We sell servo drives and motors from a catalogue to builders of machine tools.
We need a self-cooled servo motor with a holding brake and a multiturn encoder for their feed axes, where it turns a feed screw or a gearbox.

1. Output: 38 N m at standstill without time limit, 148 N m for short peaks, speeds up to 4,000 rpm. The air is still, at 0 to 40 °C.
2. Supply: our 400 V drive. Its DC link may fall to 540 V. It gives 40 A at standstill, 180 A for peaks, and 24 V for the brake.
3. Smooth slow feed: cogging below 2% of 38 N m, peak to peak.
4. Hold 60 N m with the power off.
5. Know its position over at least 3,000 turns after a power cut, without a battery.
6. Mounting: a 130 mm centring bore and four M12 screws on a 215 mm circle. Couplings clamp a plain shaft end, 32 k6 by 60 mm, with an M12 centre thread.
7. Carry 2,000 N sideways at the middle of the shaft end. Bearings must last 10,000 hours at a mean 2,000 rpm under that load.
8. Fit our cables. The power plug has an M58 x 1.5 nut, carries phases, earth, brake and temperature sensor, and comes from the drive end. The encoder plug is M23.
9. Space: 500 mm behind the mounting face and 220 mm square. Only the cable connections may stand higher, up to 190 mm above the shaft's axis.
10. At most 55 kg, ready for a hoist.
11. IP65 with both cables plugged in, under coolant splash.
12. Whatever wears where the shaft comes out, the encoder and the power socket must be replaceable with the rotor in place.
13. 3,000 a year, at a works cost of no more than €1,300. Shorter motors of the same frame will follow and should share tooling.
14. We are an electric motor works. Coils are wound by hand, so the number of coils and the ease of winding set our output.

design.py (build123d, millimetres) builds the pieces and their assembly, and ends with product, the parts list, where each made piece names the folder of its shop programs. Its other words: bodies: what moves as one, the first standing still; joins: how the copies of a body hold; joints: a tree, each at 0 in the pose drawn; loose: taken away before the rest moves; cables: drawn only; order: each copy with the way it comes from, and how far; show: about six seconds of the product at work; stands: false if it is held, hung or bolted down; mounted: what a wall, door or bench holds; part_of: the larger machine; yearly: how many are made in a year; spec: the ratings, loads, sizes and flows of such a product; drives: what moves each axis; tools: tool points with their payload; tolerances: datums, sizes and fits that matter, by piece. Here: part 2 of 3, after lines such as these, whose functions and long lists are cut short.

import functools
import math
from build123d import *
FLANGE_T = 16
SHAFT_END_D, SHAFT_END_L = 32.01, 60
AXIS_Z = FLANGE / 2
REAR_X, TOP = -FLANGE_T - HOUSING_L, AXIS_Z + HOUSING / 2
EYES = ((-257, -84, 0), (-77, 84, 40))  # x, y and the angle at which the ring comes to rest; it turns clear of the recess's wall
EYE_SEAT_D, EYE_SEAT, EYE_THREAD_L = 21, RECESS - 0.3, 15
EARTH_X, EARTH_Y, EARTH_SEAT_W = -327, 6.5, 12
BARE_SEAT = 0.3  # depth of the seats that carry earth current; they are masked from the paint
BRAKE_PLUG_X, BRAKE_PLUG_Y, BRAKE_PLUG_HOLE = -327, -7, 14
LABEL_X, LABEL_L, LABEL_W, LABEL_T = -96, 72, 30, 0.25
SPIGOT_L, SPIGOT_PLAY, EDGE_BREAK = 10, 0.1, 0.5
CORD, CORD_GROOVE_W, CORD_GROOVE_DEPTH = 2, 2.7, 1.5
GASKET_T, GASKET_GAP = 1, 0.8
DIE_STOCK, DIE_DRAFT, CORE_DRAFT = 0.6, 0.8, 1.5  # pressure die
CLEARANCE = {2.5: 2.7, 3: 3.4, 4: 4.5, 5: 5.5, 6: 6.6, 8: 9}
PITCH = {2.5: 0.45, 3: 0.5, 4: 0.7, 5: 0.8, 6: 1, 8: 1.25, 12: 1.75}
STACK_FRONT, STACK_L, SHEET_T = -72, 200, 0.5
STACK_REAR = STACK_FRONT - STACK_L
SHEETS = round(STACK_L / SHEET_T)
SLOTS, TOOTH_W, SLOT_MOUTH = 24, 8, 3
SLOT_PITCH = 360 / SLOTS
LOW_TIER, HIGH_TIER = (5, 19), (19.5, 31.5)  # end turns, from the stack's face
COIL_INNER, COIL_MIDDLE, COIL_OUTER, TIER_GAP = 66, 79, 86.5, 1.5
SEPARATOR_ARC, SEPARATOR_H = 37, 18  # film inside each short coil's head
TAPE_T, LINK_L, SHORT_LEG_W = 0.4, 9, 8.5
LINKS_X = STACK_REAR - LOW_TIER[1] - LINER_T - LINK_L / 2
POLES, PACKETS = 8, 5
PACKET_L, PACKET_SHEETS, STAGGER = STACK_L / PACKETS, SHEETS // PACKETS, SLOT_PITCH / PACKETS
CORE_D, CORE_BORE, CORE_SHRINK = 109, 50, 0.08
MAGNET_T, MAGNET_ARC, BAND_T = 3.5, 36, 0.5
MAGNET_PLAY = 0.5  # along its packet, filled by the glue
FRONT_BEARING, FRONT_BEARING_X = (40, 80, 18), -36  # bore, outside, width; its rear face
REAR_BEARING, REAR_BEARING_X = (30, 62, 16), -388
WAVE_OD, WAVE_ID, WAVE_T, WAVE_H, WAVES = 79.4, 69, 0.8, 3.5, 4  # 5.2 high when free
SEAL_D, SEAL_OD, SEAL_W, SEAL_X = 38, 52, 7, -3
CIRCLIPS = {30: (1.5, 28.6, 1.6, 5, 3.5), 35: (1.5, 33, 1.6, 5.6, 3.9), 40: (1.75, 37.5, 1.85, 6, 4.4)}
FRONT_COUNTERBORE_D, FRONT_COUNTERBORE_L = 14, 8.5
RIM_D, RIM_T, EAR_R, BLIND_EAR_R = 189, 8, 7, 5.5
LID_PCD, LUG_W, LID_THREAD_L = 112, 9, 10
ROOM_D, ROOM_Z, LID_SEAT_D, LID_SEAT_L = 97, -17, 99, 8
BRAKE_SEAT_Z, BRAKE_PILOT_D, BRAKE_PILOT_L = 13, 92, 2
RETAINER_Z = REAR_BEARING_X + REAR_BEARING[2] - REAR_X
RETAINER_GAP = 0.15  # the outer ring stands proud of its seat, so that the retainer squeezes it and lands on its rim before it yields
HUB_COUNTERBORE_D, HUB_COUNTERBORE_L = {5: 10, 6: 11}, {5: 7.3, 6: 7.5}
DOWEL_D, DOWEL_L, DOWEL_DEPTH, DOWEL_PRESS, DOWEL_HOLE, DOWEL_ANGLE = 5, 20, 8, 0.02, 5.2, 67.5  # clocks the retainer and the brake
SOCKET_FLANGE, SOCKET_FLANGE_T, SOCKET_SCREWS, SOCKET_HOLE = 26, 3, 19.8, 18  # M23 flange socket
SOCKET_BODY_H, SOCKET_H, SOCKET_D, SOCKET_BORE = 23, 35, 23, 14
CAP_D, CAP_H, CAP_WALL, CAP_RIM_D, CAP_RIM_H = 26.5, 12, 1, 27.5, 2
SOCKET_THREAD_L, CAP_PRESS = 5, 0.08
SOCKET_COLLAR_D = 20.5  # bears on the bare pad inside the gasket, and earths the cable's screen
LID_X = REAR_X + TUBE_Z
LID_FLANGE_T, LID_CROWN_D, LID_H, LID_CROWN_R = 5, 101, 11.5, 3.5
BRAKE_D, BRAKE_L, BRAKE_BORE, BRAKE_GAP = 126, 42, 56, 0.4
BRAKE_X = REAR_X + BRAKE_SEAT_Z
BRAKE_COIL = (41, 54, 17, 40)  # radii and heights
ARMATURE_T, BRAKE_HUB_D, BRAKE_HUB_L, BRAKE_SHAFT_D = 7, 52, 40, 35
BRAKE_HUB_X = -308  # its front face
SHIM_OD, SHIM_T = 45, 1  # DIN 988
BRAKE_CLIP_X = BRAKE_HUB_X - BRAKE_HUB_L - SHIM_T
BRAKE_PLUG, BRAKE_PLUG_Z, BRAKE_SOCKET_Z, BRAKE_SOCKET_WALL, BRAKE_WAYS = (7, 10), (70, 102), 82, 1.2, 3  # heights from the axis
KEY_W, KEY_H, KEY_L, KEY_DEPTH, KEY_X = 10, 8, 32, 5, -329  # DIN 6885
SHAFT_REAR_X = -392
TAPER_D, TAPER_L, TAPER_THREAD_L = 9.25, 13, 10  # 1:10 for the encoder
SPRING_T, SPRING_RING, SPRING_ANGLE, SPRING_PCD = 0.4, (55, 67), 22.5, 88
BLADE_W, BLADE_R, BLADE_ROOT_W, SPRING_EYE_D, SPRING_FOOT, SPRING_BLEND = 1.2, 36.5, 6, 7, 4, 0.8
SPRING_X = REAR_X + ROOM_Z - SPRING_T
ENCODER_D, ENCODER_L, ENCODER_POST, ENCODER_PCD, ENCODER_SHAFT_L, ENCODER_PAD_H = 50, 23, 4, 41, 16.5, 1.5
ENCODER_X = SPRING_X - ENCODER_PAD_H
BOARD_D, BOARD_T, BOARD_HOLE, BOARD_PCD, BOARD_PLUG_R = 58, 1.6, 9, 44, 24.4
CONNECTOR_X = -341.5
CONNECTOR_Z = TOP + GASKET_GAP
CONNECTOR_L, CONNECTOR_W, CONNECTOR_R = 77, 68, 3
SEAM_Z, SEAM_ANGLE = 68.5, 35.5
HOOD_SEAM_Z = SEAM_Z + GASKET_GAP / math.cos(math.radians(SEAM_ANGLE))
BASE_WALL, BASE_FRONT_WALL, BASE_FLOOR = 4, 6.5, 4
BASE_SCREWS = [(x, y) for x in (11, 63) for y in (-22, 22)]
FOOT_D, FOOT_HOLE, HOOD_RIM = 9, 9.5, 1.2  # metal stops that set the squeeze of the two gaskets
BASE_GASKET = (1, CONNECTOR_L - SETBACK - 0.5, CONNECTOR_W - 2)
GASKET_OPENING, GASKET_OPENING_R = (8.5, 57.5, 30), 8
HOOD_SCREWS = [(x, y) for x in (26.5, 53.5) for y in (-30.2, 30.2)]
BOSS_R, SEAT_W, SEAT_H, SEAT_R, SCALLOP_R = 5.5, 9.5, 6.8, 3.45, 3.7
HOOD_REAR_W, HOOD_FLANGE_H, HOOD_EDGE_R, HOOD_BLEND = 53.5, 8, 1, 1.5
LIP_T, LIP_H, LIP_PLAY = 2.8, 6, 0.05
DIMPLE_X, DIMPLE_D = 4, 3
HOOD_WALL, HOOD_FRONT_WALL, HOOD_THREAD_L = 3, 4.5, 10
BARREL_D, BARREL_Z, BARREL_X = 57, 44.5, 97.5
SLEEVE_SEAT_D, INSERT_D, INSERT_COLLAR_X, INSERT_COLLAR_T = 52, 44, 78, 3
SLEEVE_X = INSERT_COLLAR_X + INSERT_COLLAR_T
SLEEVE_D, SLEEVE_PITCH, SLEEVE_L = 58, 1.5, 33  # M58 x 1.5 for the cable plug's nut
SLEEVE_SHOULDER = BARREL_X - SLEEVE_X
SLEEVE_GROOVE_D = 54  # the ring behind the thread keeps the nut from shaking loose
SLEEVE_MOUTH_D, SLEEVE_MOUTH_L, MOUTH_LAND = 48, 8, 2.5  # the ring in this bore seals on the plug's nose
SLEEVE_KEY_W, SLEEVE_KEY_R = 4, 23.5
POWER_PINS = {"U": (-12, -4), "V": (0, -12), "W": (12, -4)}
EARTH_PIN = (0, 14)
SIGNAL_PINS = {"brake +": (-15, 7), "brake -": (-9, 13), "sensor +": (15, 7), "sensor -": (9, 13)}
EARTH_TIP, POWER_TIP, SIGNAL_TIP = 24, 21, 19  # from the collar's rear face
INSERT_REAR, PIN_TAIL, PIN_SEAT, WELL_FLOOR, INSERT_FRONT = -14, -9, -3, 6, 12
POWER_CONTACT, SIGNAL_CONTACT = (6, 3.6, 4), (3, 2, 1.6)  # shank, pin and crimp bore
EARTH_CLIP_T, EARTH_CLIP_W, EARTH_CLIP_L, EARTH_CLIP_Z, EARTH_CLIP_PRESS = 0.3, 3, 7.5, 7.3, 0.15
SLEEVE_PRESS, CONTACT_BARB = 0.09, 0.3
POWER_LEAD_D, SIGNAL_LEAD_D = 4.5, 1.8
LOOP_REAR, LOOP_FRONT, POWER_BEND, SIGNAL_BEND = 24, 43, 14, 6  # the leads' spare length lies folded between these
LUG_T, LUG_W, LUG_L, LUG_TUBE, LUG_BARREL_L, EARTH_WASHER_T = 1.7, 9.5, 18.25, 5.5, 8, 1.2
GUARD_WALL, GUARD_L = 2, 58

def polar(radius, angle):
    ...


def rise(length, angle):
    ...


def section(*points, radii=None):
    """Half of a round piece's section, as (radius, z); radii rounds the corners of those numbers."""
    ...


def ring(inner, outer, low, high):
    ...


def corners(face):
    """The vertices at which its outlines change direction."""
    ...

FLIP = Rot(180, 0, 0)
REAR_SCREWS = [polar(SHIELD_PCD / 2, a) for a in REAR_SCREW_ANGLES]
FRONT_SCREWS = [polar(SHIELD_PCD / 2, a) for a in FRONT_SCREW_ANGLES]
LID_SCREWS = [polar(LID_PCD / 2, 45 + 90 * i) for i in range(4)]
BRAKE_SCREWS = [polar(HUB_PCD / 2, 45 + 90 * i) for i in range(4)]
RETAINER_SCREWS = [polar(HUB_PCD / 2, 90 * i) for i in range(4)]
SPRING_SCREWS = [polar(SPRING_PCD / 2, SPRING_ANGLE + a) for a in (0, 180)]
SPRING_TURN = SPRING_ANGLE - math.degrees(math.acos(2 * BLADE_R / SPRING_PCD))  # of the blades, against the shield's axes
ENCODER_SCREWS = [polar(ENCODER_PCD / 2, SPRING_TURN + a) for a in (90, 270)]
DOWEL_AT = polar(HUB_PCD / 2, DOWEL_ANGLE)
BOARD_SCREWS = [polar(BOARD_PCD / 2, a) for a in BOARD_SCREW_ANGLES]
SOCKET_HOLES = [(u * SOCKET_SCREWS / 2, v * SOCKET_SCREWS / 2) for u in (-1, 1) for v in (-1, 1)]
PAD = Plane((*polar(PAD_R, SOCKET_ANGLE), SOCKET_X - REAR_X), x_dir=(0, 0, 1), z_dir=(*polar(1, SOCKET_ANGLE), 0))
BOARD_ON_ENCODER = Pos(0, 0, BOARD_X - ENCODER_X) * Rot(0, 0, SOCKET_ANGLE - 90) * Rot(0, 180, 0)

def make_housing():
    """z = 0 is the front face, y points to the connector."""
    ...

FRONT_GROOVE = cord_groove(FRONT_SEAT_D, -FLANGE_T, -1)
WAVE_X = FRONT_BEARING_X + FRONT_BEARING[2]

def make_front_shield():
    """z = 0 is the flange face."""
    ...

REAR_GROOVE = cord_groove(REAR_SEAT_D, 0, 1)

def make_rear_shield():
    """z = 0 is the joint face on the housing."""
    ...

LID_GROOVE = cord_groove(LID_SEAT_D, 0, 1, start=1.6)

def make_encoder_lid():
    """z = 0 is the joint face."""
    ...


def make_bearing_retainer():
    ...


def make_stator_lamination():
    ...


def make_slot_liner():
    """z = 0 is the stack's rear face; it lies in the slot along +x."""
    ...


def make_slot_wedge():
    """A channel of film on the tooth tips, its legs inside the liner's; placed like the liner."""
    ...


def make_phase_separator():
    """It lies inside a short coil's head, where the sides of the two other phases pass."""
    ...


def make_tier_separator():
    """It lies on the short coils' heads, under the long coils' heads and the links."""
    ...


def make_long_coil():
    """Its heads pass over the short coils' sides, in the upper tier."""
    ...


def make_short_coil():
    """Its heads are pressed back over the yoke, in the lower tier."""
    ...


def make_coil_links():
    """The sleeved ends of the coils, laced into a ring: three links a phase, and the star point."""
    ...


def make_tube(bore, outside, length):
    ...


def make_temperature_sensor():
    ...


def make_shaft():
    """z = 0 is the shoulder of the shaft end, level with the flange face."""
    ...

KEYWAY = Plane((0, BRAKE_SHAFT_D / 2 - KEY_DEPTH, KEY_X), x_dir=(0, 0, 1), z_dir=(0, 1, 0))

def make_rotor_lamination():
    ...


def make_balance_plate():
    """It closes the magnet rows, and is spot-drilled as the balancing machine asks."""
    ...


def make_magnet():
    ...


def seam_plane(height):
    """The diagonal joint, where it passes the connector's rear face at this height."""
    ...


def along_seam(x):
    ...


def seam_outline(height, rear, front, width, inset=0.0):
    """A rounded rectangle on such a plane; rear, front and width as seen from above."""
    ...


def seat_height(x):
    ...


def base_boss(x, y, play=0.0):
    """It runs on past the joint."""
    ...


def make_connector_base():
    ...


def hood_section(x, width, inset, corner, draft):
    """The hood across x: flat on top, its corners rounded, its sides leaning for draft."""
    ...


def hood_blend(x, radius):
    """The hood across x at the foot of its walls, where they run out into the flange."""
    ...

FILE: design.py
@functools.cache
def connector_hood_body():
    """Square at the rear, round at the barrel, on a flange that follows the joint."""
    top = BARREL_Z + BARREL_D / 2 + 0.1
    with BuildPart() as body:
        loft([seam_outline(SEAM_Z, 0, CONNECTOR_L, CONNECTOR_W), seam_outline(HOOD_SEAM_Z + HOOD_FLANGE_H, 0, CONNECTOR_L, CONNECTOR_W, 0.25)], ruled=True)
        fillet(body.faces().sort_by(Axis((0, 0, 0), seam_plane(0).z_dir))[-1].edges(), HOOD_EDGE_R)
        loft([hood_section(BASE_WALL, HOOD_REAR_W, 0, 0.6, DIE_DRAFT), hood_section(CONNECTOR_L, BARREL_D, 0, BARREL_D / 2 - 0.1, DIE_DRAFT)], ruled=True)
        loft([hood_blend(12, HOOD_BLEND / 3), hood_blend(18, HOOD_BLEND), hood_blend(CONNECTOR_L - CONNECTOR_R, HOOD_BLEND)], ruled=True)
        split(bisect_by=seam_plane(SEAM_Z), keep=Keep.TOP)
        split(bisect_by=Plane.XY.offset(top), keep=Keep.BOTTOM)
        for x, y in HOOD_SCREWS:  # level seats for the screws, with a scallop in the wall above each
            with BuildSketch(Plane.XY.offset(seat_height(x))):
                with Locations((x, y + math.copysign(3, y))):
                    RectangleRounded(SEAT_W, 2 * SCALLOP_R + 6, SCALLOP_R)
            extrude(amount=40, taper=-1, mode=Mode.SUBTRACT)
            with Locations((x, y, seat_height(x))):  # a low boss carries the head where the flange falls away
                Cone(SEAT_R + 0.1, SEAT_R, 2.5, align=(Align.CENTER, Align.CENTER, Align.MAX))
        with Locations((DIMPLE_X, 0, top)):
            Cone(DIMPLE_D / 2 - 0.2, DIMPLE_D / 2, 0.7, align=(Align.CENTER, Align.CENTER, Align.MAX), mode=Mode.SUBTRACT)
        with Locations(Plane.YZ.offset(CONNECTOR_L)), Locations((0, BARREL_Z)):
            Cone(BARREL_D / 2, BARREL_D / 2 - 0.35, BARREL_X - CONNECTOR_L, align=(Align.CENTER, Align.CENTER, Align.MIN))
    return body.part


@functools.cache
def connector_hood_room():
    with BuildPart() as room:
        loft([hood_section(BASE_WALL, HOOD_REAR_W, HOOD_WALL, 0.6, CORE_DRAFT), hood_section(CONNECTOR_L - HOOD_FRONT_WALL, BARREL_D, HOOD_WALL, BARREL_D / 2 - HOOD_WALL - 0.6, CORE_DRAFT)], ruled=True)
        split(bisect_by=seam_plane(SEAM_Z - 0.3), keep=Keep.TOP)
        with BuildSketch(Plane.XZ):  # draft on the rear and front walls
            Polygon((BASE_WALL - 2, 0), (CONNECTOR_L - HOOD_FRONT_WALL, 0), (CONNECTOR_L - HOOD_FRONT_WALL - rise(80, CORE_DRAFT), 80), (BASE_WALL + 1, 80), align=None)
        extrude(amount=CONNECTOR_W, both=True, mode=Mode.INTERSECT)
        for x, y in HOOD_SCREWS:
            with Locations((x, y, seat_height(x) - 15)):
                Cone(BOSS_R + 1, BOSS_R + 1 + rise(70, CORE_DRAFT), 70, align=(Align.CENTER, Align.CENTER, Align.MIN), mode=Mode.SUBTRACT)
        recess = (0, CONNECTOR_L - HOOD_RIM, CONNECTOR_W)  # for the gasket, inside the rim, which is twice as wide at the front
        loft([seam_outline(SEAM_Z - 0.5, *recess, HOOD_RIM - 0.1), seam_outline(HOOD_SEAM_Z, *recess, HOOD_RIM)], ruled=True)
    return room.part


@functools.cache
def connector_hood_lips():
    """Two lips that drop between the base's bosses; their front ends fit the lower bosses and take the slope's thrust off the screws."""
    rear, front = HOOD_SCREWS[0][0] + BOSS_R + 0.5, HOOD_SCREWS[-1][0] - BOSS_R / 2
    x, y = (rear + front) / 2, CONNECTOR_W / 2 - BASE_WALL - 1.5
    with BuildPart() as lips:
        with BuildSketch(Plane.XY.offset(seat_height(x))):
            with Locations((x, y), (x, -y)):
                Rectangle(front - rear, LIP_T)
        extrude(amount=-22, taper=CORE_DRAFT)
        for x, y in HOOD_SCREWS[2:]:
            add(base_boss(x, y, LIP_PLAY), mode=Mode.SUBTRACT)
        split(bisect_by=seam_plane(HOOD_SEAM_Z - LIP_H), keep=Keep.TOP)
        split(bisect_by=seam_plane(HOOD_SEAM_Z), keep=Keep.BOTTOM)
    return lips.part


BARREL = Plane((0, 0, BARREL_Z), x_dir=(0, 1, 0), z_dir=(1, 0, 0))


@functools.cache
def connector_hood_core():
    """What the slide takes out of the barrel."""
    seat, neck = SLEEVE_SEAT_D / 2 - 0.4, INSERT_D / 2 + 0.5
    with BuildPart() as core:
        revolve(BARREL * section((0, CONNECTOR_L - HOOD_FRONT_WALL - 3), (neck - 0.2, CONNECTOR_L - HOOD_FRONT_WALL - 3), (neck + 0.2, INSERT_COLLAR_X + 0.4),
                                 (seat - rise(21, CORE_DRAFT), INSERT_COLLAR_X + 0.4), (seat, BARREL_X), (0, BARREL_X)), Axis(BARREL.origin, BARREL.z_dir))
    return core.part


def make_connector_hood():
    seat = SLEEVE_SEAT_D / 2
    with BuildPart() as hood:
        add(connector_hood_body())
        add(connector_hood_room(), mode=Mode.SUBTRACT)
        add(connector_hood_lips())
        add(connector_hood_core(), mode=Mode.SUBTRACT)
        revolve(BARREL * section((0, INSERT_COLLAR_X), (seat, INSERT_COLLAR_X), (seat, BARREL_X - 0.5), (seat + 0.5, BARREL_X), (0, BARREL_X)),
                Axis(BARREL.origin, BARREL.z_dir), mode=Mode.SUBTRACT)
        for x, y in HOOD_SCREWS:
            with Locations((x, y, seat_height(x))):
                Cylinder(CLEARANCE[4] / 2, 2 * (SEAT_H + 3), mode=Mode.SUBTRACT)
    return hood.part


SLEEVE_GROOVE = (SLEEVE_GROOVE_D / 2, SLEEVE_SHOULDER + 0.8, SLEEVE_SHOULDER + 0.8 + 2.3)
SLEEVE_OUTSIDE = [(SLEEVE_D / 2 - 1, SLEEVE_L), (SLEEVE_D / 2, SLEEVE_L - 1), (SLEEVE_D / 2, SLEEVE_GROOVE[2]), (BARREL_D / 2 - 0.4, SLEEVE_GROOVE[2]), (BARREL_D / 2 - 0.4, SLEEVE_SHOULDER)]
SLEEVE_SEAT = [(SLEEVE_SEAT_D / 2 - 0.5, 0), ((SLEEVE_SEAT_D + SLEEVE_PRESS) / 2, 1.5), ((SLEEVE_SEAT_D + SLEEVE_PRESS) / 2, SLEEVE_SHOULDER)]
SLEEVE_BORE = [(SLEEVE_MOUTH_D / 2 + 0.5, SLEEVE_L), (SLEEVE_MOUTH_D / 2, SLEEVE_L - 1), (SLEEVE_MOUTH_D / 2, SLEEVE_L - SLEEVE_MOUTH_L),
               (INSERT_D / 2 + 0.5, SLEEVE_L - SLEEVE_MOUTH_L), (INSERT_D / 2, SLEEVE_L - SLEEVE_MOUTH_L - 0.5), (INSERT_D / 2, 0.5), (INSERT_D / 2 + 0.5, 0)]
MOUTH_GROOVE = (SLEEVE_MOUTH_D / 2 + CORD_GROOVE_DEPTH, SLEEVE_L - MOUTH_LAND - CORD_GROOVE_W, SLEEVE_L - MOUTH_LAND)


def make_coupling_sleeve():
    """It clamps the insert's collar in the barrel, clocks insert and plug by one keyway, seals on the plug and takes its nut."""
    with BuildPart() as sleeve:
        revolve(section(*SLEEVE_OUTSIDE, *SLEEVE_SEAT[::-1], *SLEEVE_BORE[::-1]), Axis.Z)
        revolve(ring(SLEEVE_GROOVE[0], SLEEVE_D / 2, *SLEEVE_GROOVE[1:]), Axis.Z, mode=Mode.SUBTRACT)
        revolve(ring(SLEEVE_MOUTH_D / 2, *MOUTH_GROOVE), Axis.Z, mode=Mode.SUBTRACT)
        Box(SLEEVE_KEY_R, SLEEVE_KEY_W, SLEEVE_L, align=(Align.MIN, Align.CENTER, Align.MIN), mode=Mode.SUBTRACT)
    return sleeve.part


def make_power_insert():
    """z = 0 is its collar's rear face."""
    body = INSERT_D / 2 - 0.05
    with BuildPart() as insert:
        revolve(section((0, INSERT_REAR), (body - 1.3, INSERT_REAR), (body - 0.5, INSERT_REAR + 0.8), (body - 0.5, 0), (SLEEVE_SEAT_D / 2 - 0.7, 0),
                        (SLEEVE_SEAT_D / 2 - 0.7, INSERT_COLLAR_T), (body, INSERT_COLLAR_T), (body, INSERT_FRONT - 0.8), (body - 0.8, INSERT_FRONT), (0, INSERT_FRONT)), Axis.Z)
        Box(SLEEVE_KEY_W - 0.1, SLEEVE_KEY_R - 0.2, INSERT_FRONT - 2, align=(Align.CENTER, Align.MAX, Align.MIN))
        for places, d, floor in ((POWER_PINS.values(), POWER_CONTACT[0], WELL_FLOOR), ([EARTH_PIN], POWER_CONTACT[0], None), (SIGNAL_PINS.values(), SIGNAL_CONTACT[0], WELL_FLOOR)):
            with Locations(*places):
                Hole(d / 2)
                with Locations((0, 0, INSERT_REAR)):
                    Hole(d / 2 + 0.7, PIN_SEAT - INSERT_REAR)
                if floor:
                    with Locations((0, 0, INSERT_FRONT)):
                        Hole(d / 2 + 1, INSERT_FRONT - floor)
        with Locations((*EARTH_PIN, EARTH_CLIP_Z)):  # pocket for the earth clip
            Box(EARTH_CLIP_W + 0.1, INSERT_D / 2, EARTH_CLIP_L + 0.1, align=(Align.CENTER, Align.MIN, Align.CENTER), mode=Mode.SUBTRACT)
    return insert.part


def make_earth_clip():
    """A C of spring strip in the insert, pressed between the earth contact and the bare sleeve; placed like the insert."""
    inner, outer = EARTH_PIN[1] + POWER_CONTACT[0] / 2 - EARTH_CLIP_PRESS, INSERT_D / 2 + EARTH_CLIP_PRESS
    with BuildPart() as clip:
        with BuildSketch(Plane.YZ):
            with Locations(((inner + outer) / 2, EARTH_CLIP_Z)):
                SlotOverall(EARTH_CLIP_L, outer - inner, rotation=90)
                SlotOverall(EARTH_CLIP_L - 2 * EARTH_CLIP_T, outer - inner - 2 * EARTH_CLIP_T, rotation=90, mode=Mode.SUBTRACT)
                Rectangle(1.5, EARTH_CLIP_L, align=(Align.CENTER, Align.MAX), mode=Mode.SUBTRACT)
        extrude(amount=EARTH_CLIP_W / 2, both=True)
    return clip.part


def make_contact(body, pin, wire, latch, tip):
    """A turned crimp contact, placed like the insert; it latches between its barrel and a barb."""
    barrel, shank = body / 2 + 0.5, body / 2 - 0.03
    with BuildPart() as contact:
        revolve(section((0, PIN_SEAT - 1), (wire / 2, PIN_SEAT - 1), (wire / 2, PIN_TAIL), (barrel, PIN_TAIL), (barrel, PIN_SEAT), (shank, PIN_SEAT),
                        (shank, latch), (body / 2 + CONTACT_BARB, latch), (pin / 2, latch + 3), (pin / 2, tip), (0, tip), radii={9: pin / 3}), Axis.Z)
    return contact.part


def make_earth_lug():
    """A tubular ring lug; the lead leaves along +x."""
    with BuildPart() as lug:
        with BuildSketch():
            Circle(LUG_W / 2)
            Rectangle(LUG_W / 2 + 0.1, LUG_W, align=(Align.MIN, Align.CENTER))
            Circle(5.3 / 2, mode=Mode.SUBTRACT)
        extrude(amount=LUG_T)
        for x, wide, high, radius in ((LUG_W / 2, LUG_W, LUG_T, 0.3), (LUG_L - LUG_BARREL_L, LUG_TUBE, LUG_TUBE, LUG_TUBE / 2 - 0.02)):
            with BuildSketch(Plane.YZ.offset(x)):  # the palm opens into the tube
                RectangleRounded(wide, high, radius, align=(Align.CENTER, Align.MIN))
        loft()
        with Locations(Plane.YZ.offset(LUG_L)), Locations((0, LUG_TUBE / 2)):
            Cylinder(LUG_TUBE / 2, LUG_BARREL_L, align=(Align.CENTER, Align.CENTER, Align.MAX))
            Hole(1.9, LUG_BARREL_L)
    return lug.part


def make_base_gasket():
    """It laps the window's edges and keeps the leads off them; crimped contacts pass through its opening."""
    with BuildPart() as gasket:
        with BuildSketch():
            for (start, end, width), radius, mode in ((BASE_GASKET, CONNECTOR_R, Mode.ADD), (GASKET_OPENING, GASKET_OPENING_R, Mode.SUBTRACT)):
                with Locations(((start + end) / 2, 0)):
                    RectangleRounded(end - start, width, radius, mode=mode)
            with Locations(*BASE_SCREWS):
                Circle(FOOT_HOLE / 2, mode=Mode.SUBTRACT)
        extrude(amount=GASKET_T)
    return gasket.part


def hood_gasket_outlines():
    """Outside and window as (x down the slope, y, corner radius): the gasket passes inside the four screws."""
    edge, screw = CONNECTOR_W / 2 - HOOD_RIM - 0.2, HOOD_SCREWS[-1][1]
    wall, notch, lobe = CONNECTOR_W / 2 - BASE_WALL, screw - 2.3, screw - BOSS_R
    outside, window = [(along_seam(HOOD_RIM + 0.2), edge, CONNECTOR_R)], [(along_seam(BASE_WALL), wall, CONNECTOR_R)]
    for x in (along_seam(x) - 0.3 for x, y in HOOD_SCREWS if y > 0):
        outside += [(x - 3.2, edge, 0.5), (x - 3.2, notch, 2.3), (x + 3.2, notch, 2.3), (x + 3.2, edge, 0.5)]
        window += [(x - 6.2, wall, 0.5), (x - 6.2, lobe, 4.7), (x + 7, lobe, 4.5), (x + 7, wall, 0.5)]
    outside.append((along_seam(CONNECTOR_L - 2 * HOOD_RIM - 0.8), edge, CONNECTOR_R))
    window.append((along_seam(CONNECTOR_L - BASE_FRONT_WALL), wall, CONNECTOR_R))
    return [[(x, -y, r) for x, y, r in side] + side[::-1] for side in (outside, window)]


def make_hood_gasket():
    with BuildPart() as gasket:
        for corners, mode in zip(hood_gasket_outlines(), (Mode.ADD, Mode.SUBTRACT)):
            with BuildSketch() as flat:
                Polygon(*[(x, y) for x, y, _ in corners], align=None)
                for x, y, radius in corners:
                    fillet(flat.vertices().sort_by_distance((x, y, 0))[0], radius)
            extrude(amount=GASKET_T, mode=mode)
    return gasket.part


# ================================================================ Encoder
def make_torque_spring():
    """A floating ring on two crossed pairs of blades, one to the encoder and one to the shield.

    Torque only stretches the blades; run-out and end play bend them, so the encoder's bearings carry a few newtons.
    """
    inner, outer = SPRING_RING[0] / 2, SPRING_RING[1] / 2
    pad, foot = ENCODER_PCD / 2, math.sqrt((SPRING_PCD / 2) ** 2 - BLADE_R**2)
    with BuildPart() as spring:
        with BuildSketch() as flat:
            Circle(outer)
            Circle(inner, mode=Mode.SUBTRACT)
            with PolarLocations(0, 2, start_angle=SPRING_TURN):
                with Locations((0, pad)):  # eye and blade for the encoder
                    Circle(SPRING_EYE_D / 2)
                    Rectangle(math.sqrt(((inner + outer) / 2) ** 2 - pad**2), BLADE_W, align=(Align.MIN, Align.CENTER))
                with Locations((BLADE_R + BLADE_W / 2, 0)):  # root, blade and foot for the shield
                    Rectangle(BLADE_R - inner - 1, BLADE_ROOT_W, align=(Align.MAX, Align.MAX))
                    Rectangle(BLADE_W, foot, align=(Align.MAX, Align.MIN))
                with Locations((BLADE_R, foot - SPRING_FOOT / 2)):
                    SlotCenterToCenter(SPRING_FOOT, SPRING_EYE_D, rotation=90)
            fillet(corners(flat.face()), SPRING_BLEND)
            with Locations(*SPRING_SCREWS, *ENCODER_SCREWS):
                Circle(CLEARANCE[3] / 2, mode=Mode.SUBTRACT)
        extrude(amount=SPRING_T)
    return spring.part


ENCODER_POSTS = [(BOARD_ON_ENCODER * Pos(*at)).position for at in BOARD_SCREWS]


def make_encoder_case():
    """z = 0 is its front face; it holds the code disc, the reader and three 16:1 counting gears."""
    with BuildPart() as case:
        revolve(section((7.5, 0), (ENCODER_D / 2, 0), (ENCODER_D / 2, -6), (ENCODER_D / 2 - 0.5, -6), (ENCODER_D / 2 - 0.5, -ENCODER_L), (7.5, -ENCODER_L)), Axis.Z)
        with Locations(*ENCODER_POSTS):
            Cylinder(2.4, ENCODER_POST, align=(Align.CENTER, Align.CENTER, Align.MIN))
            Cylinder(2.5 / 2, 7, align=(Align.CENTER, Align.CENTER, Align.MIN), mode=Mode.SUBTRACT)
        with Locations(*ENCODER_SCREWS):  # pads that stand the torque spring off its face
            Cylinder(SPRING_EYE_D / 2, ENCODER_PAD_H, align=(Align.CENTER, Align.CENTER, Align.MIN))
            Hole(3 / 2, 7 - ENCODER_PAD_H)
    return case.part


def make_encoder_shaft():
    mouth, tip = SHAFT_REAR_X - ENCODER_X, SHAFT_REAR_X - ENCODER_X + TAPER_L - 1
    with BuildPart() as shaft:
        revolve(section((CLEARANCE[4] / 2, tip), ((TAPER_D - (tip - mouth) / 10) / 2, tip), ((TAPER_D + 0.1) / 2, mouth - 1), (7.4, mouth - 1),
                        (7.4, -ENCODER_SHAFT_L), (CLEARANCE[4] / 2, -ENCODER_SHAFT_L)), Axis.Z)
    return shaft.part


def make_encoder_board():
    with BuildPart() as board:
        with BuildSketch():
            Circle(BOARD_D / 2)
            Circle(BOARD_HOLE / 2, mode=Mode.SUBTRACT)
            with Locations(*BOARD_SCREWS):
                Circle(CLEARANCE[2.5] / 2, mode=Mode.SUBTRACT)
        extrude(amount=BOARD_T)
    return board.part


def make_socket_body():
    """M23 flange socket; z = 0 is the underside of its flange."""
    with BuildPart() as body:
        with BuildSketch():
            RectangleRounded(SOCKET_FLANGE, SOCKET_FLANGE, 3)
            with Locations(*SOCKET_HOLES):
                Circle(CLEARANCE[2.5] / 2, mode=Mode.SUBTRACT)
        extrude(amount=SOCKET_FLANGE_T)
        with BuildSketch(Plane.XY.offset(SOCKET_FLANGE_T)):
            Rectangle(SOCKET_FLANGE - 2, SOCKET_FLANGE - 2)
            Rectangle(SOCKET_D, SOCKET_D, rotation=45, mode=Mode.INTERSECT)
        extrude(amount=SOCKET_BODY_H - SOCKET_FLANGE_T - 6)
        revolve(section((0, -4), (SOCKET_HOLE / 2 - 0.2, -4), (SOCKET_HOLE / 2 - 0.2, SOCKET_BODY_H - 6), (10.5, SOCKET_BODY_H - 6), (10.5, SOCKET_BODY_H - 2),
                        (SOCKET_D / 2, SOCKET_BODY_H - 2), (SOCKET_D / 2, SOCKET_BODY_H), (0, SOCKET_BODY_H)), Axis.Z)
        Cylinder(SOCKET_COLLAR_D / 2, GASKET_GAP, align=(Align.CENTER, Align.CENTER, Align.MAX))
        Hole(SOCKET_BORE / 2)
    return body.part


def make_socket_shell():
    """Its threaded shell, M23 x 1, with the insert and its ten pins."""
    with BuildPart() as shell:
        revolve(section((0, -2), (SOCKET_BORE / 2, -2), (SOCKET_BORE / 2, SOCKET_BODY_H), (SOCKET_D / 2, SOCKET_BODY_H), (SOCKET_D / 2, SOCKET_H - 0.6), (SOCKET_D / 2 - 0.6, SOCKET_H), (10, SOCKET_H),
                        (10, SOCKET_BODY_H + 2), (0, SOCKET_BODY_H + 2)), Axis.Z)
        with BuildSketch(Plane.XY.offset(SOCKET_BODY_H + 2)):
            with PolarLocations(6.5, 8):
                Circle(0.5)
            with PolarLocations(2, 2):
                Circle(0.5)
        extrude(amount=7)
    return shell.part


def make_socket_gasket():
    with BuildPart() as gasket:
        with BuildSketch():
            RectangleRounded(SOCKET_FLANGE, SOCKET_FLANGE, 3)
            Circle((SOCKET_COLLAR_D + 0.5) / 2, mode=Mode.SUBTRACT)
            with Locations(*SOCKET_HOLES):
                Circle(CLEARANCE[2.5] / 2, mode=Mode.SUBTRACT)
        extrude(amount=GASKET_T)
    return gasket.part


def make_cap(bore, outside, depth, end):
    """A push-on cap; z = 0 is the inside of its end."""
    with BuildPart() as cap:
        revolve(section((0, 0), (bore / 2, 0), (bore / 2, 0.6 - depth), (bore / 2 + 0.4, -depth), (outside / 2, -depth), (outside / 2, end), (0, end), radii={5: 1.5}), Axis.Z)
    return cap.part


def make_socket_cap():
    """A raised rim round its end gives the fingers a hold."""
    with BuildPart() as cap:
        add(make_cap(SOCKET_D - CAP_PRESS, CAP_D, CAP_H - CAP_WALL, CAP_WALL))
        revolve(section((SOCKET_D / 2 + 0.3, 0), (CAP_D / 2 - 0.1, -1), (CAP_RIM_D / 2, 0), (CAP_RIM_D / 2, CAP_WALL + CAP_RIM_H), (SOCKET_D / 2 + 0.3, CAP_WALL + CAP_RIM_H),
                        radii={3: 0.8, 4: 0.8}), Axis.Z)
    return cap.part


def make_label():
    with BuildPart() as label:
        with BuildSketch():
            RectangleRounded(LABEL_L, LABEL_W, 1)
        extrude(amount=LABEL_T)
    return label.part


# ================================================================ Bought units and standard parts
def make_brake_body():
    """z = 0 is its back; two poles with the magnet between them."""
    inner, outer, low, _ = BRAKE_COIL
    pilot = (BRAKE_PILOT_D - SPIGOT_PLAY) / 2
    with BuildPart() as body:
        revolve(section((BRAKE_BORE / 2, -BRAKE_PILOT_L), (pilot - 0.4, -BRAKE_PILOT_L), (pilot, 0.4 - BRAKE_PILOT_L), (pilot, 0), (BRAKE_D / 2 - 1, 0), (BRAKE_D / 2, 1),
                        (BRAKE_D / 2, BRAKE_L), (outer, BRAKE_L), (outer, low), (inner, low), (inner, BRAKE_L), (BRAKE_BORE / 2 + 6, BRAKE_L), (BRAKE_BORE / 2 + 6, low), (BRAKE_BORE / 2, low - 3)), Axis.Z)
        with Locations(*BRAKE_SCREWS), Locations((0, 0, -BRAKE_PILOT_L)):
            Hole(6 / 2, 16)
        with Locations((*DOWEL_AT, -BRAKE_PILOT_L)):
            Hole((DOWEL_D + 0.1) / 2, DOWEL_DEPTH)
    return body.part


def brake_plug_outline(play=0.0):
    """One corner is cut, so that it goes in one way round."""
    with BuildSketch(mode=Mode.PRIVATE) as outline:
        Rectangle(BRAKE_PLUG[0] + 2 * play, BRAKE_PLUG[1] + 2 * play)
        chamfer(outline.vertices().sort_by_distance((*BRAKE_PLUG, 0))[0], 2)
        fillet(outline.vertices(), 0.5)
    return outline.sketch


def make_brake_socket():
    """It stands on the brake's rim behind the armature, under the housing's hole; z = 0 is the motor's axis."""
    wall, catch = BRAKE_SOCKET_WALL + 0.05, BRAKE_SOCKET_Z - 3
    with BuildPart() as socket:
        with BuildSketch(Plane.XY.offset(BRAKE_SOCKET_Z)):
            RectangleRounded(BRAKE_PLUG[0] + 2 * wall, BRAKE_PLUG[1] + 2 * wall, 1)
        extrude(amount=-BRAKE_SOCKET_Z / 2)
        with Locations(Plane.YZ), Locations((-BRAKE_PLUG_Y, 0)):
            Hole(BRAKE_D / 2)
        with BuildSketch(Plane.XY.offset(BRAKE_PLUG_Z[0])):
            add(brake_plug_outline(0.05))
        extrude(amount=BRAKE_SOCKET_Z, mode=Mode.SUBTRACT)
        with Locations((0, 0, catch)):  # window for the plug's barb
            Box(BRAKE_PLUG[0], 3.4, 3.4, align=(Align.MAX, Align.CENTER, Align.MAX), mode=Mode.SUBTRACT)
    return socket.part


def make_brake_plug():
    """Placed like its socket; its head stands above the housing, where fingers take it."""
    (low, high), back, catch = BRAKE_PLUG_Z, -BRAKE_PLUG[0] / 2, BRAKE_SOCKET_Z - 3
    with BuildPart() as plug:
        with BuildSketch(Plane.XY.offset(low)):
            add(brake_plug_outline())
        extrude(amount=high - low)
        chamfer(plug.edges().group_by(Axis.Z)[0], 0.4)
        with BuildSketch(Plane.XZ):
            Polygon((back, catch), (back - 0.45, catch), (back, catch - 3), align=None)
        extrude(amount=1.5, both=True)
        with Locations((0, 0, high)), GridLocations(0, BRAKE_WAYS, 1, 2):
            Hole(SIGNAL_LEAD_D / 2 + 0.1, high - low - 2)
    return plug.part


def make_brake_coil():
    with BuildPart() as coil:
        revolve(ring(*BRAKE_COIL), Axis.Z)
    return coil.part


def make_brake_armature():
    """Armature disc, flat spring and keyed hub, riveted together; placed like the body."""
    face, front = BRAKE_L + BRAKE_GAP, BRAKE_HUB_X - BRAKE_X
    back, bore = face + ARMATURE_T, BRAKE_SHAFT_D / 2
    with BuildPart() as armature:
        revolve(section((bore, front - 0.8), (bore + 0.8, front), (48, front), (48, back + 1), (BRAKE_HUB_D / 2, back + 1), (BRAKE_HUB_D / 2, front - BRAKE_HUB_L), (bore, front - BRAKE_HUB_L)), Axis.Z)
        revolve(ring(38, 46, back, back + 1), Axis.Z)
        revolve(ring(BRAKE_BORE / 2 + 5, BRAKE_D / 2, face, back), Axis.Z)
        with Locations((0, 0, front)), PolarLocations(42, 6):
            Cylinder(3, 1.2, align=(Align.CENTER, Align.CENTER, Align.MIN))
        with Locations((0, 0, front)):
            Box(KEY_W, bore + 3.3, BRAKE_HUB_L, align=(Align.CENTER, Align.MIN, Align.MAX), mode=Mode.SUBTRACT)
    return armature.part


def make_dowel():
    with BuildPart() as dowel:
        Cylinder(DOWEL_D / 2, DOWEL_L, align=(Align.CENTER, Align.CENTER, Align.MIN))
        chamfer(dowel.edges().filter_by(GeomType.CIRCLE), 0.1 * DOWEL_D)
    return dowel.part


def make_key():
    with BuildPart() as key:
        with BuildSketch():
            SlotOverall(KEY_L, KEY_W)
        extrude(amount=KEY_H)
        chamfer(key.edges().group_by(Axis.Z)[0] + key.edges().group_by(Axis.Z)[-1], 0.5)
    return key.part


def make_inner_ring(bore, outside, width):
    r, land = bore / 2, bore / 2 + 0.15 * (outside - bore)
    with BuildPart() as inner:
        revolve(section((r, 0), (land, 0), (land, width), (r, width), radii={0: 1, 3: 1}), Axis.Z)
        with Locations((0, 0, width / 2)):  # raceway
            Torus((bore + outside) / 4, 0.15 * (outside - bore) + 0.02, mode=Mode.SUBTRACT)
    return inner.part


def make_outer_ring(bore, outside, width):
    """With its two seals, which stand back from the faces."""
    r, land, lip = outside / 2, outside / 2 - 0.15 * (outside - bore), bore / 2 + 0.15 * (outside - bore) + 0.1
    with BuildPart() as outer:
        revolve(section((r, 0), (r, width), (land, width), (land, width - 0.6), (lip, width - 0.6), (lip, 0.6), (land, 0.6), (land, 0), radii={0: 1, 1: 1}), Axis.Z)
        with Locations((0, 0, width / 2)):
            Torus((bore + outside) / 4, 0.15 * (outside - bore))
    return outer.part


def make_wave_spring():
    crest = (WAVE_H - WAVE_T) / 2
    edges = [Edge.make_spline([(*polar(d / 2, a), crest + crest * math.cos(math.radians(WAVES * a))) for a in range(0, 360, 9)], periodic=True) for d in (WAVE_ID, WAVE_OD)]
    with BuildPart() as spring:
        extrude(Face.make_surface_from_curves(*edges), amount=WAVE_T, dir=(0, 0, 1))
    return spring.part


def make_circlip(size):
    thick, groove, _, lug, back = CIRCLIPS[size]
    inner, wide = groove / 2, 5
    with BuildPart() as clip:
        with BuildSketch():
            with Locations((0, 0.2 * back)):
                Circle(inner + 0.8 * back)
            with Locations((0, -0.6 * inner)):
                Rectangle(3 * wide, inner + lug, align=(Align.CENTER, Align.MAX))
            Circle(inner + lug, mode=Mode.INTERSECT)
            Circle(inner, mode=Mode.SUBTRACT)
            Rectangle(wide, inner + 2 * lug, align=(Align.CENTER, Align.MAX), mode=Mode.SUBTRACT)
            with PolarLocations(inner + lug / 2, 2, start_angle=256, angular_range=28, endpoint=True):
                Circle(1, mode=Mode.SUBTRACT)
        extrude(amount=thick)
    return clip.part


def make_shaft_seal():
    """z = 0 is the air side; the lips are drawn as they sit on the shaft."""
    r, room = SEAL_D / 2, (SEAL_OD - SEAL_D) / 2
    case = [(0.93, 0), (1, 0.1), (1, 0.9), (0.93, 1), (0.76, 1), (0.72, 0.95), (0.72, 0.28)]
    lips = [(0.3, 0.28), (0.25, 0.42), (0.3, 0.56), (0.41, 0.6), (0.41, 0.72), (0.36, 0.88), (0.3, 0.95), (0.23, 0.95), (0, 0.72), (0.205, 0.28), (0.2, 0.18), (0, 0.1), (0, 0.04), (0.22, 0)]
    with BuildPart() as seal:
        revolve(section(*[(r + a * room, b * SEAL_W) for a, b in case], *[(r + a * SEAL_W, b * SEAL_W) for a, b in lips]), Axis.Z)
    return seal.part

def make_o_ring(bore):
    with BuildPart() as o_ring:
        Torus((bore + CORD) / 2, CORD / 2)
    return o_ring.part


def make_eye_bolt():
    """DIN 580 M8: collar 20, ring 36 outside and 20 inside."""
    with BuildPart() as eye:
        revolve(section((0, -13), (3.25, -13), (4, -12.25), (4, 0), (10, 0), (10, 3), (8, 6), (0, 6), radii={5: 1.5}), Axis.Z)
        with Locations(Location((0, 0, 18.1), (90, 0, 0))):
            Torus(14, 4)
    return eye.part


def make_screw(d, length, head, high, socket, crown=0.0):
    """A screw with a hexagon socket, or a pan head of that crown radius with a recess."""
    tip = min(0.12 * d, 0.6)
    with BuildPart() as screw:
        revolve(section((0, -length), (d / 2 - tip, -length), (d / 2, tip - length), (d / 2, 0), (head / 2, 0), (head / 2, high), (0, high), radii={5: crown or 0.1 * d}), Axis.Z)
        with BuildSketch(Plane.XY.offset(high)):
            RegularPolygon(socket / 2, 6, major_radius=False)
        extrude(amount=-0.55 * high, mode=Mode.SUBTRACT)
    return screw.part


def make_cap_screw(d, length):
    head, socket = {2.5: (4.5, 2), 4: (7, 3), 5: (8.5, 4), 6: (10, 5), 8: (13, 6)}[d]
    return make_screw(d, length, head, d, socket)


def make_pan_screw(d, length):
    head, high = {2.5: (5, 2.1), 3: (5.6, 2.4), 4: (8, 3.1)}[d]
    return make_screw(d, length, head, high, 0.6 * d, crown=0.5 * high)


# ================================================================ Places
def at(x, angle=0):
    """On the motor's axis at x, with the piece's z toward the drive end and its y up."""
    return Plane((x, 0, AXIS_Z), x_dir=(0, 1, 0), z_dir=(1, 0, 0)).location * Rot(0, 0, angle)


def point(place, x=0.0, y=0.0, z=0.0):
    return [round(v, 2) for v in (place * Pos(x, y, z)).position]


def packet_angle(packet):
    """Packets count from the drive end."""
    return STAGGER * (packet - (PACKETS - 1) / 2)


def magnet_place(packet, pole):
    return at(STACK_FRONT - (packet + 1) * PACKET_L + MAGNET_PLAY / 2, packet_angle(packet) + 360 / POLES * pole)


def groove_middle(groove):
    return (groove[1] + groove[2]) / 2


CONNECTOR = Pos(CONNECTOR_X, 0, CONNECTOR_Z)
INSERT = CONNECTOR * BARREL.location * Pos(0, 0, INSERT_COLLAR_X)
SLEEVE = CONNECTOR * BARREL.location * Pos(0, 0, SLEEVE_X) * Rot(0, 0, -90)
SOCKET = at(REAR_X) * PAD.location * Pos(0, 0, GASKET_GAP)
BOARD = at(ENCODER_X) * BOARD_ON_ENCODER
EARTH = Pos(EARTH_X, EARTH_Y, TOP - BARE_SEAT)
BRAKE_SOCKET = Pos(BRAKE_PLUG_X, BRAKE_PLUG_Y, AXIS_Z)
STACK_ENDS = (at(STACK_FRONT), at(STACK_REAR) * FLIP)  # z points away from the stack
MAGNET_PLACES = [magnet_place(packet, pole) for packet in range(PACKETS) for pole in range(POLES)]
SENSOR = at(STACK_REAR - HIGH_TIER[1], 80) * Pos((COIL_INNER + COIL_MIDDLE - TIER_GAP) / 2, 0) * Rot(0, 0, 90) * FLIP
SQUEEZE = Pos(0, 0, (GASKET_GAP - GASKET_T) / 2)
SLOT_ANGLES = [SLOT_PITCH * (i + 0.5) for i in range(SLOTS)]
WASHER_T = 2

if __name__ == "__main__":
    stator_lamination, rotor_lamination, magnet = make_stator_lamination(), make_rotor_lamination(), make_magnet()
    slot_liner, slot_wedge, long_coil, short_coil = make_slot_liner(), make_slot_wedge(), make_long_coil(), make_short_coil()
    head_tape = make_tube(2 * COIL_OUTER, 2 * (COIL_OUTER + TAPE_T), LOW_TIER[1] - LOW_TIER[0])
    phase_separator, tier_separator, brake_shim = make_phase_separator(), make_tier_separator(), make_tube(BRAKE_SHAFT_D + 0.05, SHIM_OD, SHIM_T)
    balance_plate, eye_bolt, lock_washer = make_balance_plate(), make_eye_bolt(), make_tube(8.1, 12.7, WASHER_T)
    front_screw, rear_screw = make_cap_screw(8, 25), make_cap_screw(8, 30)
    brake_screw, retainer_screw, base_screw = make_cap_screw(6, 30), make_cap_screw(5, 20), make_cap_screw(5, 14)
    hood_screw, lid_screw, socket_screw = make_screw(4, 16, 7, 3.1, 2.8, crown=1.2), make_pan_screw(4, 12), make_cap_screw(2.5, 8)
    spring_screw, board_screw = make_pan_screw(3, 6), make_pan_screw(2.5, 6)
    power_contact, signal_contact = make_contact(*POWER_CONTACT, WELL_FLOOR, POWER_TIP), make_contact(*SIGNAL_CONTACT, WELL_FLOOR, SIGNAL_TIP)
    assembly = Compound(children=[
        at(-FLANGE_T) * make_housing(),  # Housing-1
        at(0) * make_front_shield(),  # Front shield-1
        at(REAR_X) * make_rear_shield(),  # Rear shield-1
        at(LID_X) * make_encoder_lid(),  # Encoder lid-1
        at(groove_middle(FRONT_GROOVE)) * make_o_ring(2 * FRONT_GROOVE[0]),  # Front O-ring-1
        at(REAR_X + groove_middle(REAR_GROOVE)) * make_o_ring(2 * REAR_GROOVE[0]),  # Rear O-ring-1
        at(LID_X + groove_middle(LID_GROOVE)) * make_o_ring(2 * LID_GROOVE[0]),  # Lid O-ring-1
        *[at(-FRONT_COUNTERBORE_L) * Pos(*p) * front_screw for p in FRONT_SCREWS],  # Front screw
        *[at(REAR_X - RIM_T - WASHER_T) * Pos(*p) * lock_washer for p in REAR_SCREWS],  # Lock washer
        *[at(REAR_X - RIM_T - WASHER_T) * Pos(*p) * FLIP * rear_screw for p in REAR_SCREWS],  # Rear screw
        *[at(LID_X - LID_FLANGE_T) * Pos(*p) * FLIP * lid_screw for p in LID_SCREWS],  # Lid screw
        *[Location((x, y, AXIS_Z + EYE_SEAT), (0, 0, turn)) * eye_bolt for x, y, turn in EYES],  # Lifting eye
        Pos(LABEL_X, 0, TOP) * make_label(),  # Label-1
        *[at(STACK_REAR + i * SHEET_T) * stator_lamination for i in range(SHEETS)],  # Stator lamination
        *[at(STACK_REAR, a) * slot_liner for a in SLOT_ANGLES],  # Slot liner
        *[at(STACK_REAR, a) * slot_wedge for a in SLOT_ANGLES],  # Slot wedge
        *[at(STACK_REAR, a) * long_coil for a in range(30, 360, 60)],  # Long coil
        *[at(STACK_REAR, a) * short_coil for a in range(0, 360, 60)],  # Short coil
        *[end * Rot(0, 0, a) * Pos(0, 0, LOW_TIER[1] - SEPARATOR_H) * phase_separator for end in STACK_ENDS for a in range(0, 360, 60)],  # Phase separator
        *[end * Pos(0, 0, LOW_TIER[1]) * tier_separator for end in STACK_ENDS],  # Tier separator
        at(LINKS_X - LINK_L / 2) * make_coil_links(),  # Coil links-1
        *[at(x) * head_tape for x in (STACK_FRONT + LOW_TIER[0], STACK_REAR - LOW_TIER[1])],  # Head tape
        SENSOR * make_temperature_sensor(),  # Temperature sensor-1
        at(0) * make_shaft(),  # Shaft-1
        *[at(STACK_FRONT - (i + 1) * SHEET_T, packet_angle(i // PACKET_SHEETS)) * rotor_lamination for i in range(SHEETS)],  # Rotor lamination
        *[end * balance_plate for end in STACK_ENDS],  # Balance plate
        *[place * magnet for place in MAGNET_PLACES],  # Magnet
        at(STACK_REAR) * make_tube(CORE_D + 2 * MAGNET_T, CORE_D + 2 * (MAGNET_T + BAND_T), STACK_L),  # Rotor band-1
        at(FRONT_BEARING_X) * make_inner_ring(*FRONT_BEARING),  # Front bearing inner ring-1
        at(FRONT_BEARING_X) * make_outer_ring(*FRONT_BEARING),  # Front bearing outer ring-1
        at(REAR_BEARING_X) * make_inner_ring(*REAR_BEARING),  # Rear bearing inner ring-1
        at(REAR_BEARING_X) * make_outer_ring(*REAR_BEARING),  # Rear bearing outer ring-1
        at(WAVE_X) * make_circlip(FRONT_BEARING[0]),  # Front circlip-1
        at(BRAKE_CLIP_X) * FLIP * make_circlip(BRAKE_SHAFT_D),  # Brake circlip-1
        at(REAR_BEARING_X) * FLIP * make_circlip(REAR_BEARING[0]),  # Rear circlip-1
        at(WAVE_X) * make_wave_spring(),  # Wave spring-1
        at(SEAL_X) * FLIP * make_shaft_seal(),  # Shaft seal-1
        at(REAR_X + RETAINER_Z) * make_bearing_retainer(),  # Bearing retainer-1
        *[at(REAR_X + ROOM_Z + HUB_COUNTERBORE_L[5]) * Pos(*p) * FLIP * retainer_screw for p in RETAINER_SCREWS],  # Retainer screw
        at(BRAKE_X) * make_brake_body(),  # Brake body-1
        at(BRAKE_X) * make_brake_coil(),  # Brake coil-1
        BRAKE_SOCKET * make_brake_socket(),  # Brake socket-1
        BRAKE_SOCKET * make_brake_plug(),  # Brake plug-1
        at(REAR_X + RETAINER_Z - RETAINER_GAP - DOWEL_DEPTH) * Pos(*DOWEL_AT) * make_dowel(),  # Brake dowel-1
        at(BRAKE_X) * make_brake_armature(),  # Brake armature-1
        *[at(x) * brake_shim for x in (BRAKE_HUB_X, BRAKE_CLIP_X)],  # Brake shim
        at(0) * KEYWAY.location * make_key(),  # Brake key-1
        *[at(REAR_X + ROOM_Z + HUB_COUNTERBORE_L[6]) * Pos(*p) * FLIP * brake_screw for p in BRAKE_SCREWS],  # Brake screw
        at(ENCODER_X) * make_encoder_case(),  # Encoder case-1
        at(ENCODER_X) * make_encoder_shaft(),  # Encoder shaft-1
        at(ENCODER_X - ENCODER_SHAFT_L) * FLIP * make_cap_screw(4, 40),  # Encoder screw-1
        at(SPRING_X) * make_torque_spring(),  # Torque spring-1
        *[at(SPRING_X + SPRING_T) * Pos(*p) * spring_screw for p in ENCODER_SCREWS],  # Spring screw
        *[at(SPRING_X) * Pos(*p) * FLIP * spring_screw for p in SPRING_SCREWS],  # Spring screw
        BOARD * make_encoder_board(),  # Encoder board-1
        *[BOARD * Pos(*p, BOARD_T) * board_screw for p in BOARD_SCREWS],  # Board screw
        at(REAR_X) * PAD.location * SQUEEZE * make_socket_gasket(),  # Socket gasket-1
        SOCKET * make_socket_body(),  # Encoder socket body-1
        SOCKET * make_socket_shell(),  # Encoder socket shell-1
        *[SOCKET * Pos(*p, SOCKET_FLANGE_T) * socket_screw for p in SOCKET_HOLES],  # Socket screw
        SOCKET * Pos(0, 0, SOCKET_H) * make_socket_cap(),  # Socket cap-1
        CONNECTOR * Pos(0, 0, -GASKET_GAP) * SQUEEZE * make_base_gasket(),  # Base gasket-1
        CONNECTOR * make_connector_base(),  # Connector base-1
        *[CONNECTOR * Pos(*p, BASE_FLOOR - BARE_SEAT) * base_screw for p in BASE_SCREWS],  # Base screw
        EARTH * make_earth_lug(),  # Earth lug-1
        EARTH * Pos(0, 0, LUG_T) * make_tube(5.1, 9.2, EARTH_WASHER_T),  # Earth washer-1
        EARTH * Pos(0, 0, LUG_T + EARTH_WASHER_T) * make_cap_screw(5, 10),  # Earth screw-1
        CONNECTOR * seam_plane(SEAM_Z).location * SQUEEZE * make_hood_gasket(),  # Hood gasket-1
        CONNECTOR * make_connector_hood(),  # Connector hood-1
        *[CONNECTOR * Pos(x, y, seat_height(x)) * hood_screw for x, y in HOOD_SCREWS],  # Hood screw
        INSERT * make_power_insert(),  # Power insert-1
        *[INSERT * Pos(*p) * power_contact for p in POWER_PINS.values()],  # Power contact
        INSERT * Pos(*EARTH_PIN) * make_contact(*POWER_CONTACT, INSERT_FRONT, EARTH_TIP),  # Earth contact-1
        INSERT * make_earth_clip(),  # Earth clip-1
        *[INSERT * Pos(*p) * signal_contact for p in SIGNAL_PINS.values()],  # Signal contact
        SLEEVE * make_coupling_sleeve(),  # Coupling sleeve-1
        SLEEVE * Pos(0, 0, groove_middle(SLEEVE_GROOVE)) * make_o_ring(SLEEVE_GROOVE_D),  # Sleeve O-ring-1
        SLEEVE * Pos(0, 0, groove_middle(MOUTH_GROOVE)) * make_o_ring(2 * (MOUTH_GROOVE[0] - CORD)),  # Plug O-ring-1
        at(SHAFT_END_L) * make_cap(SHAFT_END_D + 0.05, SHAFT_END_D + 2 * GUARD_WALL, GUARD_L, GUARD_WALL),  # Shaft guard-1
    ])


# ================================================================ Product
def copies(name, count):
    return [f"{name}-{i + 1}" for i in range(count)]


def made(name, material, finish, **more):
    return {name: {"folder": name.lower().replace(" ", "_"), "material": material, "finish": finish, **more}}


def bought(name, what, material, finish, grams, **more):
    return {name: {"bought": what, "material": material, "finish": finish, "grams": grams, **more}}


def thread(d, start, end, male=False, pitch=None):
    return {"male": male, "d": d, "pitch": pitch or PITCH[d], "from": list(start), "to": list(end)}


def put(names, way, travel):
    return {"put": [names] if isinstance(names, str) else names, "from": list(way), "travel": travel}


def wound(name):
    return {"put": [name], "in_place": "wound"}


def heading(place, x=0, y=0, z=0):
    return [round(b - a, 3) for a, b in zip(place.position, (place * Pos(x, y, z)).position)]


def lead(d, colour, *stations):
    return {"d": d, "finish": colour, "through": [["frame", list(p), list(way)] for p, way in stations]}


FRONT, REAR, UP = (1, 0, 0), (-1, 0, 0), (0, 0, 1)
PAINT = "black paint"
# Housing, shields and bearings run at up to 140 C, so all seals are of fluoro rubber.
SEAL_RUBBER = "rubber FKM"
BEARING_6208 = "ball bearing 6208-2RS C3, 40 x 80 x 18, FKM seals, grease to 160 C"
BEARING_6206 = "ball bearing 6206-2RS C3, 30 x 62 x 16, FKM seals, grease to 160 C"
WIRE = "enamelled copper winding wire 1.12 mm, class 155"
BRAKE = "permanent magnet holding brake 70 N m, 24 V 1.3 A, magnet body 126 x 42 with 2-way socket"
POWER_INSERT = "power connector insert with earth clip, 3 + PE + 4 ways, 630 V"
ENCODER = "optical multiturn encoder kit, 128 sin/cos periods, 4096 turns, 5 V, to 120 C, taper 9.25"
M23 = "M23 x 1 signal flange socket, 10 pins, IP67"
STATOR_SHEETS, ROTOR_SHEETS = copies("Stator lamination", SHEETS), copies("Rotor lamination", SHEETS)
ROTOR_PACKETS = [ROTOR_SHEETS[i:i + PACKET_SHEETS] for i in range(0, SHEETS, PACKET_SHEETS)]
MAGNETS = copies("Magnet", POLES * PACKETS)
CONTACTS = copies("Power contact", 3) + ["Earth contact-1"] + copies("Signal contact", 4)
SEPARATORS = copies("Phase separator", 12)
WEDGES = {kind: [f"Slot wedge-{i + 1}" for i in range(SLOTS) if i % 4 in slots] for kind, slots in (("Short", (1, 2)), ("Long", (0, 3)))}
PLUG_MOUTH, PLUG_Z = BOARD_PLUG_R + 2.5, BOARD_T + 2
PINS = {**POWER_PINS, "PE": EARTH_PIN, **SIGNAL_PINS}


def u_turn(x, y, low, high, way):
    """Stations of a half turn upward in the connector; way is the direction along x in which the lead comes."""
    bend = (high - low) / 2
    return [(point(CONNECTOR, x, y, low), (way, 0, 0)), (point(CONNECTOR, x + way * bend, y, low + bend), UP), (point(CONNECTOR, x, y, high), (-way, 0, 0))]


def into_pin(name):
    """Straight through the insert's well into that contact's crimp barrel."""
    return [(point(INSERT, *PINS[name], z), FRONT) for z in (INSERT_REAR - 1, PIN_TAIL)]


def folded(name, y, low):
    """Forward at that height, back, and forward again into the contact."""
    high = BARREL_Z + PINS[name][1]
    return u_turn(LOOP_FRONT, y, low, (low + high) / 2, 1) + u_turn(LOOP_REAR, y, (low + high) / 2, high, -1) + into_pin(name)


def phase_lead(name, colour):
    x, y, high = LINKS_X - CONNECTOR_X, PINS[name][0], BARREL_Z + PINS["U"][1]
    low = high - 2 * POWER_BEND
    return lead(POWER_LEAD_D, colour, ([LINKS_X, y, AXIS_Z + math.sqrt(COIL_OUTER**2 - y**2)], UP), (point(CONNECTOR, x, y, low - POWER_BEND), UP),
                (point(CONNECTOR, x - POWER_BEND, y, low), REAR), *u_turn(LOOP_REAR, y, low, high, -1), *into_pin(name))


def earth_lead():
    """The longest of the four, so that it is the last to pull out."""
    start = point(EARTH, LUG_L, 0, LUG_TUBE / 2)
    return lead(POWER_LEAD_D, "green plastic", (start, FRONT), *folded("PE", EARTH_Y, start[2] - CONNECTOR_Z))


def brake_lead(name, colour, side):
    x, y, z = point(BRAKE_SOCKET, 0, side * BRAKE_WAYS / 2, BRAKE_PLUG_Z[1])
    return lead(SIGNAL_LEAD_D, colour, ([x, y, z], UP), ([x + SIGNAL_BEND, y, z + SIGNAL_BEND], FRONT), *folded(name, y, z + SIGNAL_BEND - CONNECTOR_Z))


def sensor_lead(name, colour, side):
    """Up beside the links, then outside the phase leads."""
    x, y, z = point(SENSOR, side, 0, 2.5)
    return lead(SIGNAL_LEAD_D, colour, ([x, y, z], REAR), ([x - SIGNAL_BEND, y, z + SIGNAL_BEND], UP), ([x - SIGNAL_BEND, y, TOP], UP),
                *folded(name, y + 6 - side / 2, BASE_FLOOR + 4))


def plug_ways(*colours):
    """Each way of a board plug, 1.25 apart: how far it lies from the middle, and its wire's colour."""
    return [(1.25 * (i - (len(colours) - 1) / 2), f"{colour} plastic") for i, colour in enumerate(colours)]


def socket_wire(across, colour):
    return lead(1, colour, (point(SOCKET, 0, across, -2), heading(SOCKET, z=-1)), (point(BOARD, -across, PLUG_MOUTH, PLUG_Z), heading(BOARD, y=-1)))


def reader_wire(across, colour):
    """From the side of the encoder's case, round the board's edge."""
    bend = 7
    return lead(1, colour, (point(BOARD, 0.5 - ENCODER_D / 2, across, PLUG_Z - 2 * bend), heading(BOARD, x=-1)),
                (point(BOARD, -PLUG_MOUTH - bend, across, PLUG_Z - bend), heading(BOARD, z=1)), (point(BOARD, -PLUG_MOUTH, across, PLUG_Z), heading(BOARD, x=1)))


product = {
    "name": "Servo motor, frame 100, 38 N m, with holding brake and multiturn encoder",
    "yearly": 3000,
    "pieces": {
        **made("Housing", "aluminium 6063-T6", PAINT),
        **made("Front shield", "aluminium A356", PAINT),
        **made("Rear shield", "aluminium A356", PAINT),
        **made("Encoder lid", "aluminium A380", PAINT),
        **made("Connector base", "aluminium A380", PAINT),
        **made("Connector hood", "aluminium A380", PAINT),
        **made("Coupling sleeve", "aluminium 6061-T6", "aluminium"),
        **made("Shaft", "steel C45", "bright steel"),
        **made("Stator lamination", "electrical steel M400-50A", "steel"),
        **made("Rotor lamination", "electrical steel M400-50A", "steel"),
        **made("Balance plate", "aluminium 6061-T6", "aluminium"),
        **made("Bearing retainer", "mild steel S235", "blackened steel"),
        **made("Torque spring", "stainless spring steel 301", "stainless steel"),
        # Liners, wedges and separators are of a class 155 laminate, polyester film between two fleeces
        **made("Slot liner", "PET", "#efe6c8 plastic"),
        **made("Slot wedge", "PET", "#d9c58c plastic"),
        **made("Phase separator", "PET", "#efe6c8 plastic"),
        **made("Tier separator", "PET", "#efe6c8 plastic"),
        **made("Base gasket", SEAL_RUBBER, "black rubber"),
        **made("Hood gasket", SEAL_RUBBER, "black rubber"),
        **made("Label", "PET", "white plastic"),
        **made("Encoder board", "FR4", "green"),
        **bought("Long coil", WIRE + ", 7 turns of 8 strands", "copper", "copper", 300),
        **bought("Short coil", WIRE + ", 7 turns of 8 strands, heads set back", "copper", "copper", 285),
        **bought("Coil links", WIRE + ", in glass sleeving", "copper", "#c9a063 plastic", 130),
        **bought("Head tape", "woven glass tape 14 mm, resin impregnated", "glass fibre", "#e8dfc0 plastic", 5),
        **bought("Rotor band", "glass banding tape, epoxy impregnated", "glass fibre", "#c8c49a plastic", 68),
        **bought("Temperature sensor", "KTY84-130 silicon temperature sensor, sleeved, 2 mA", "epoxy and glass", "white plastic", 1),
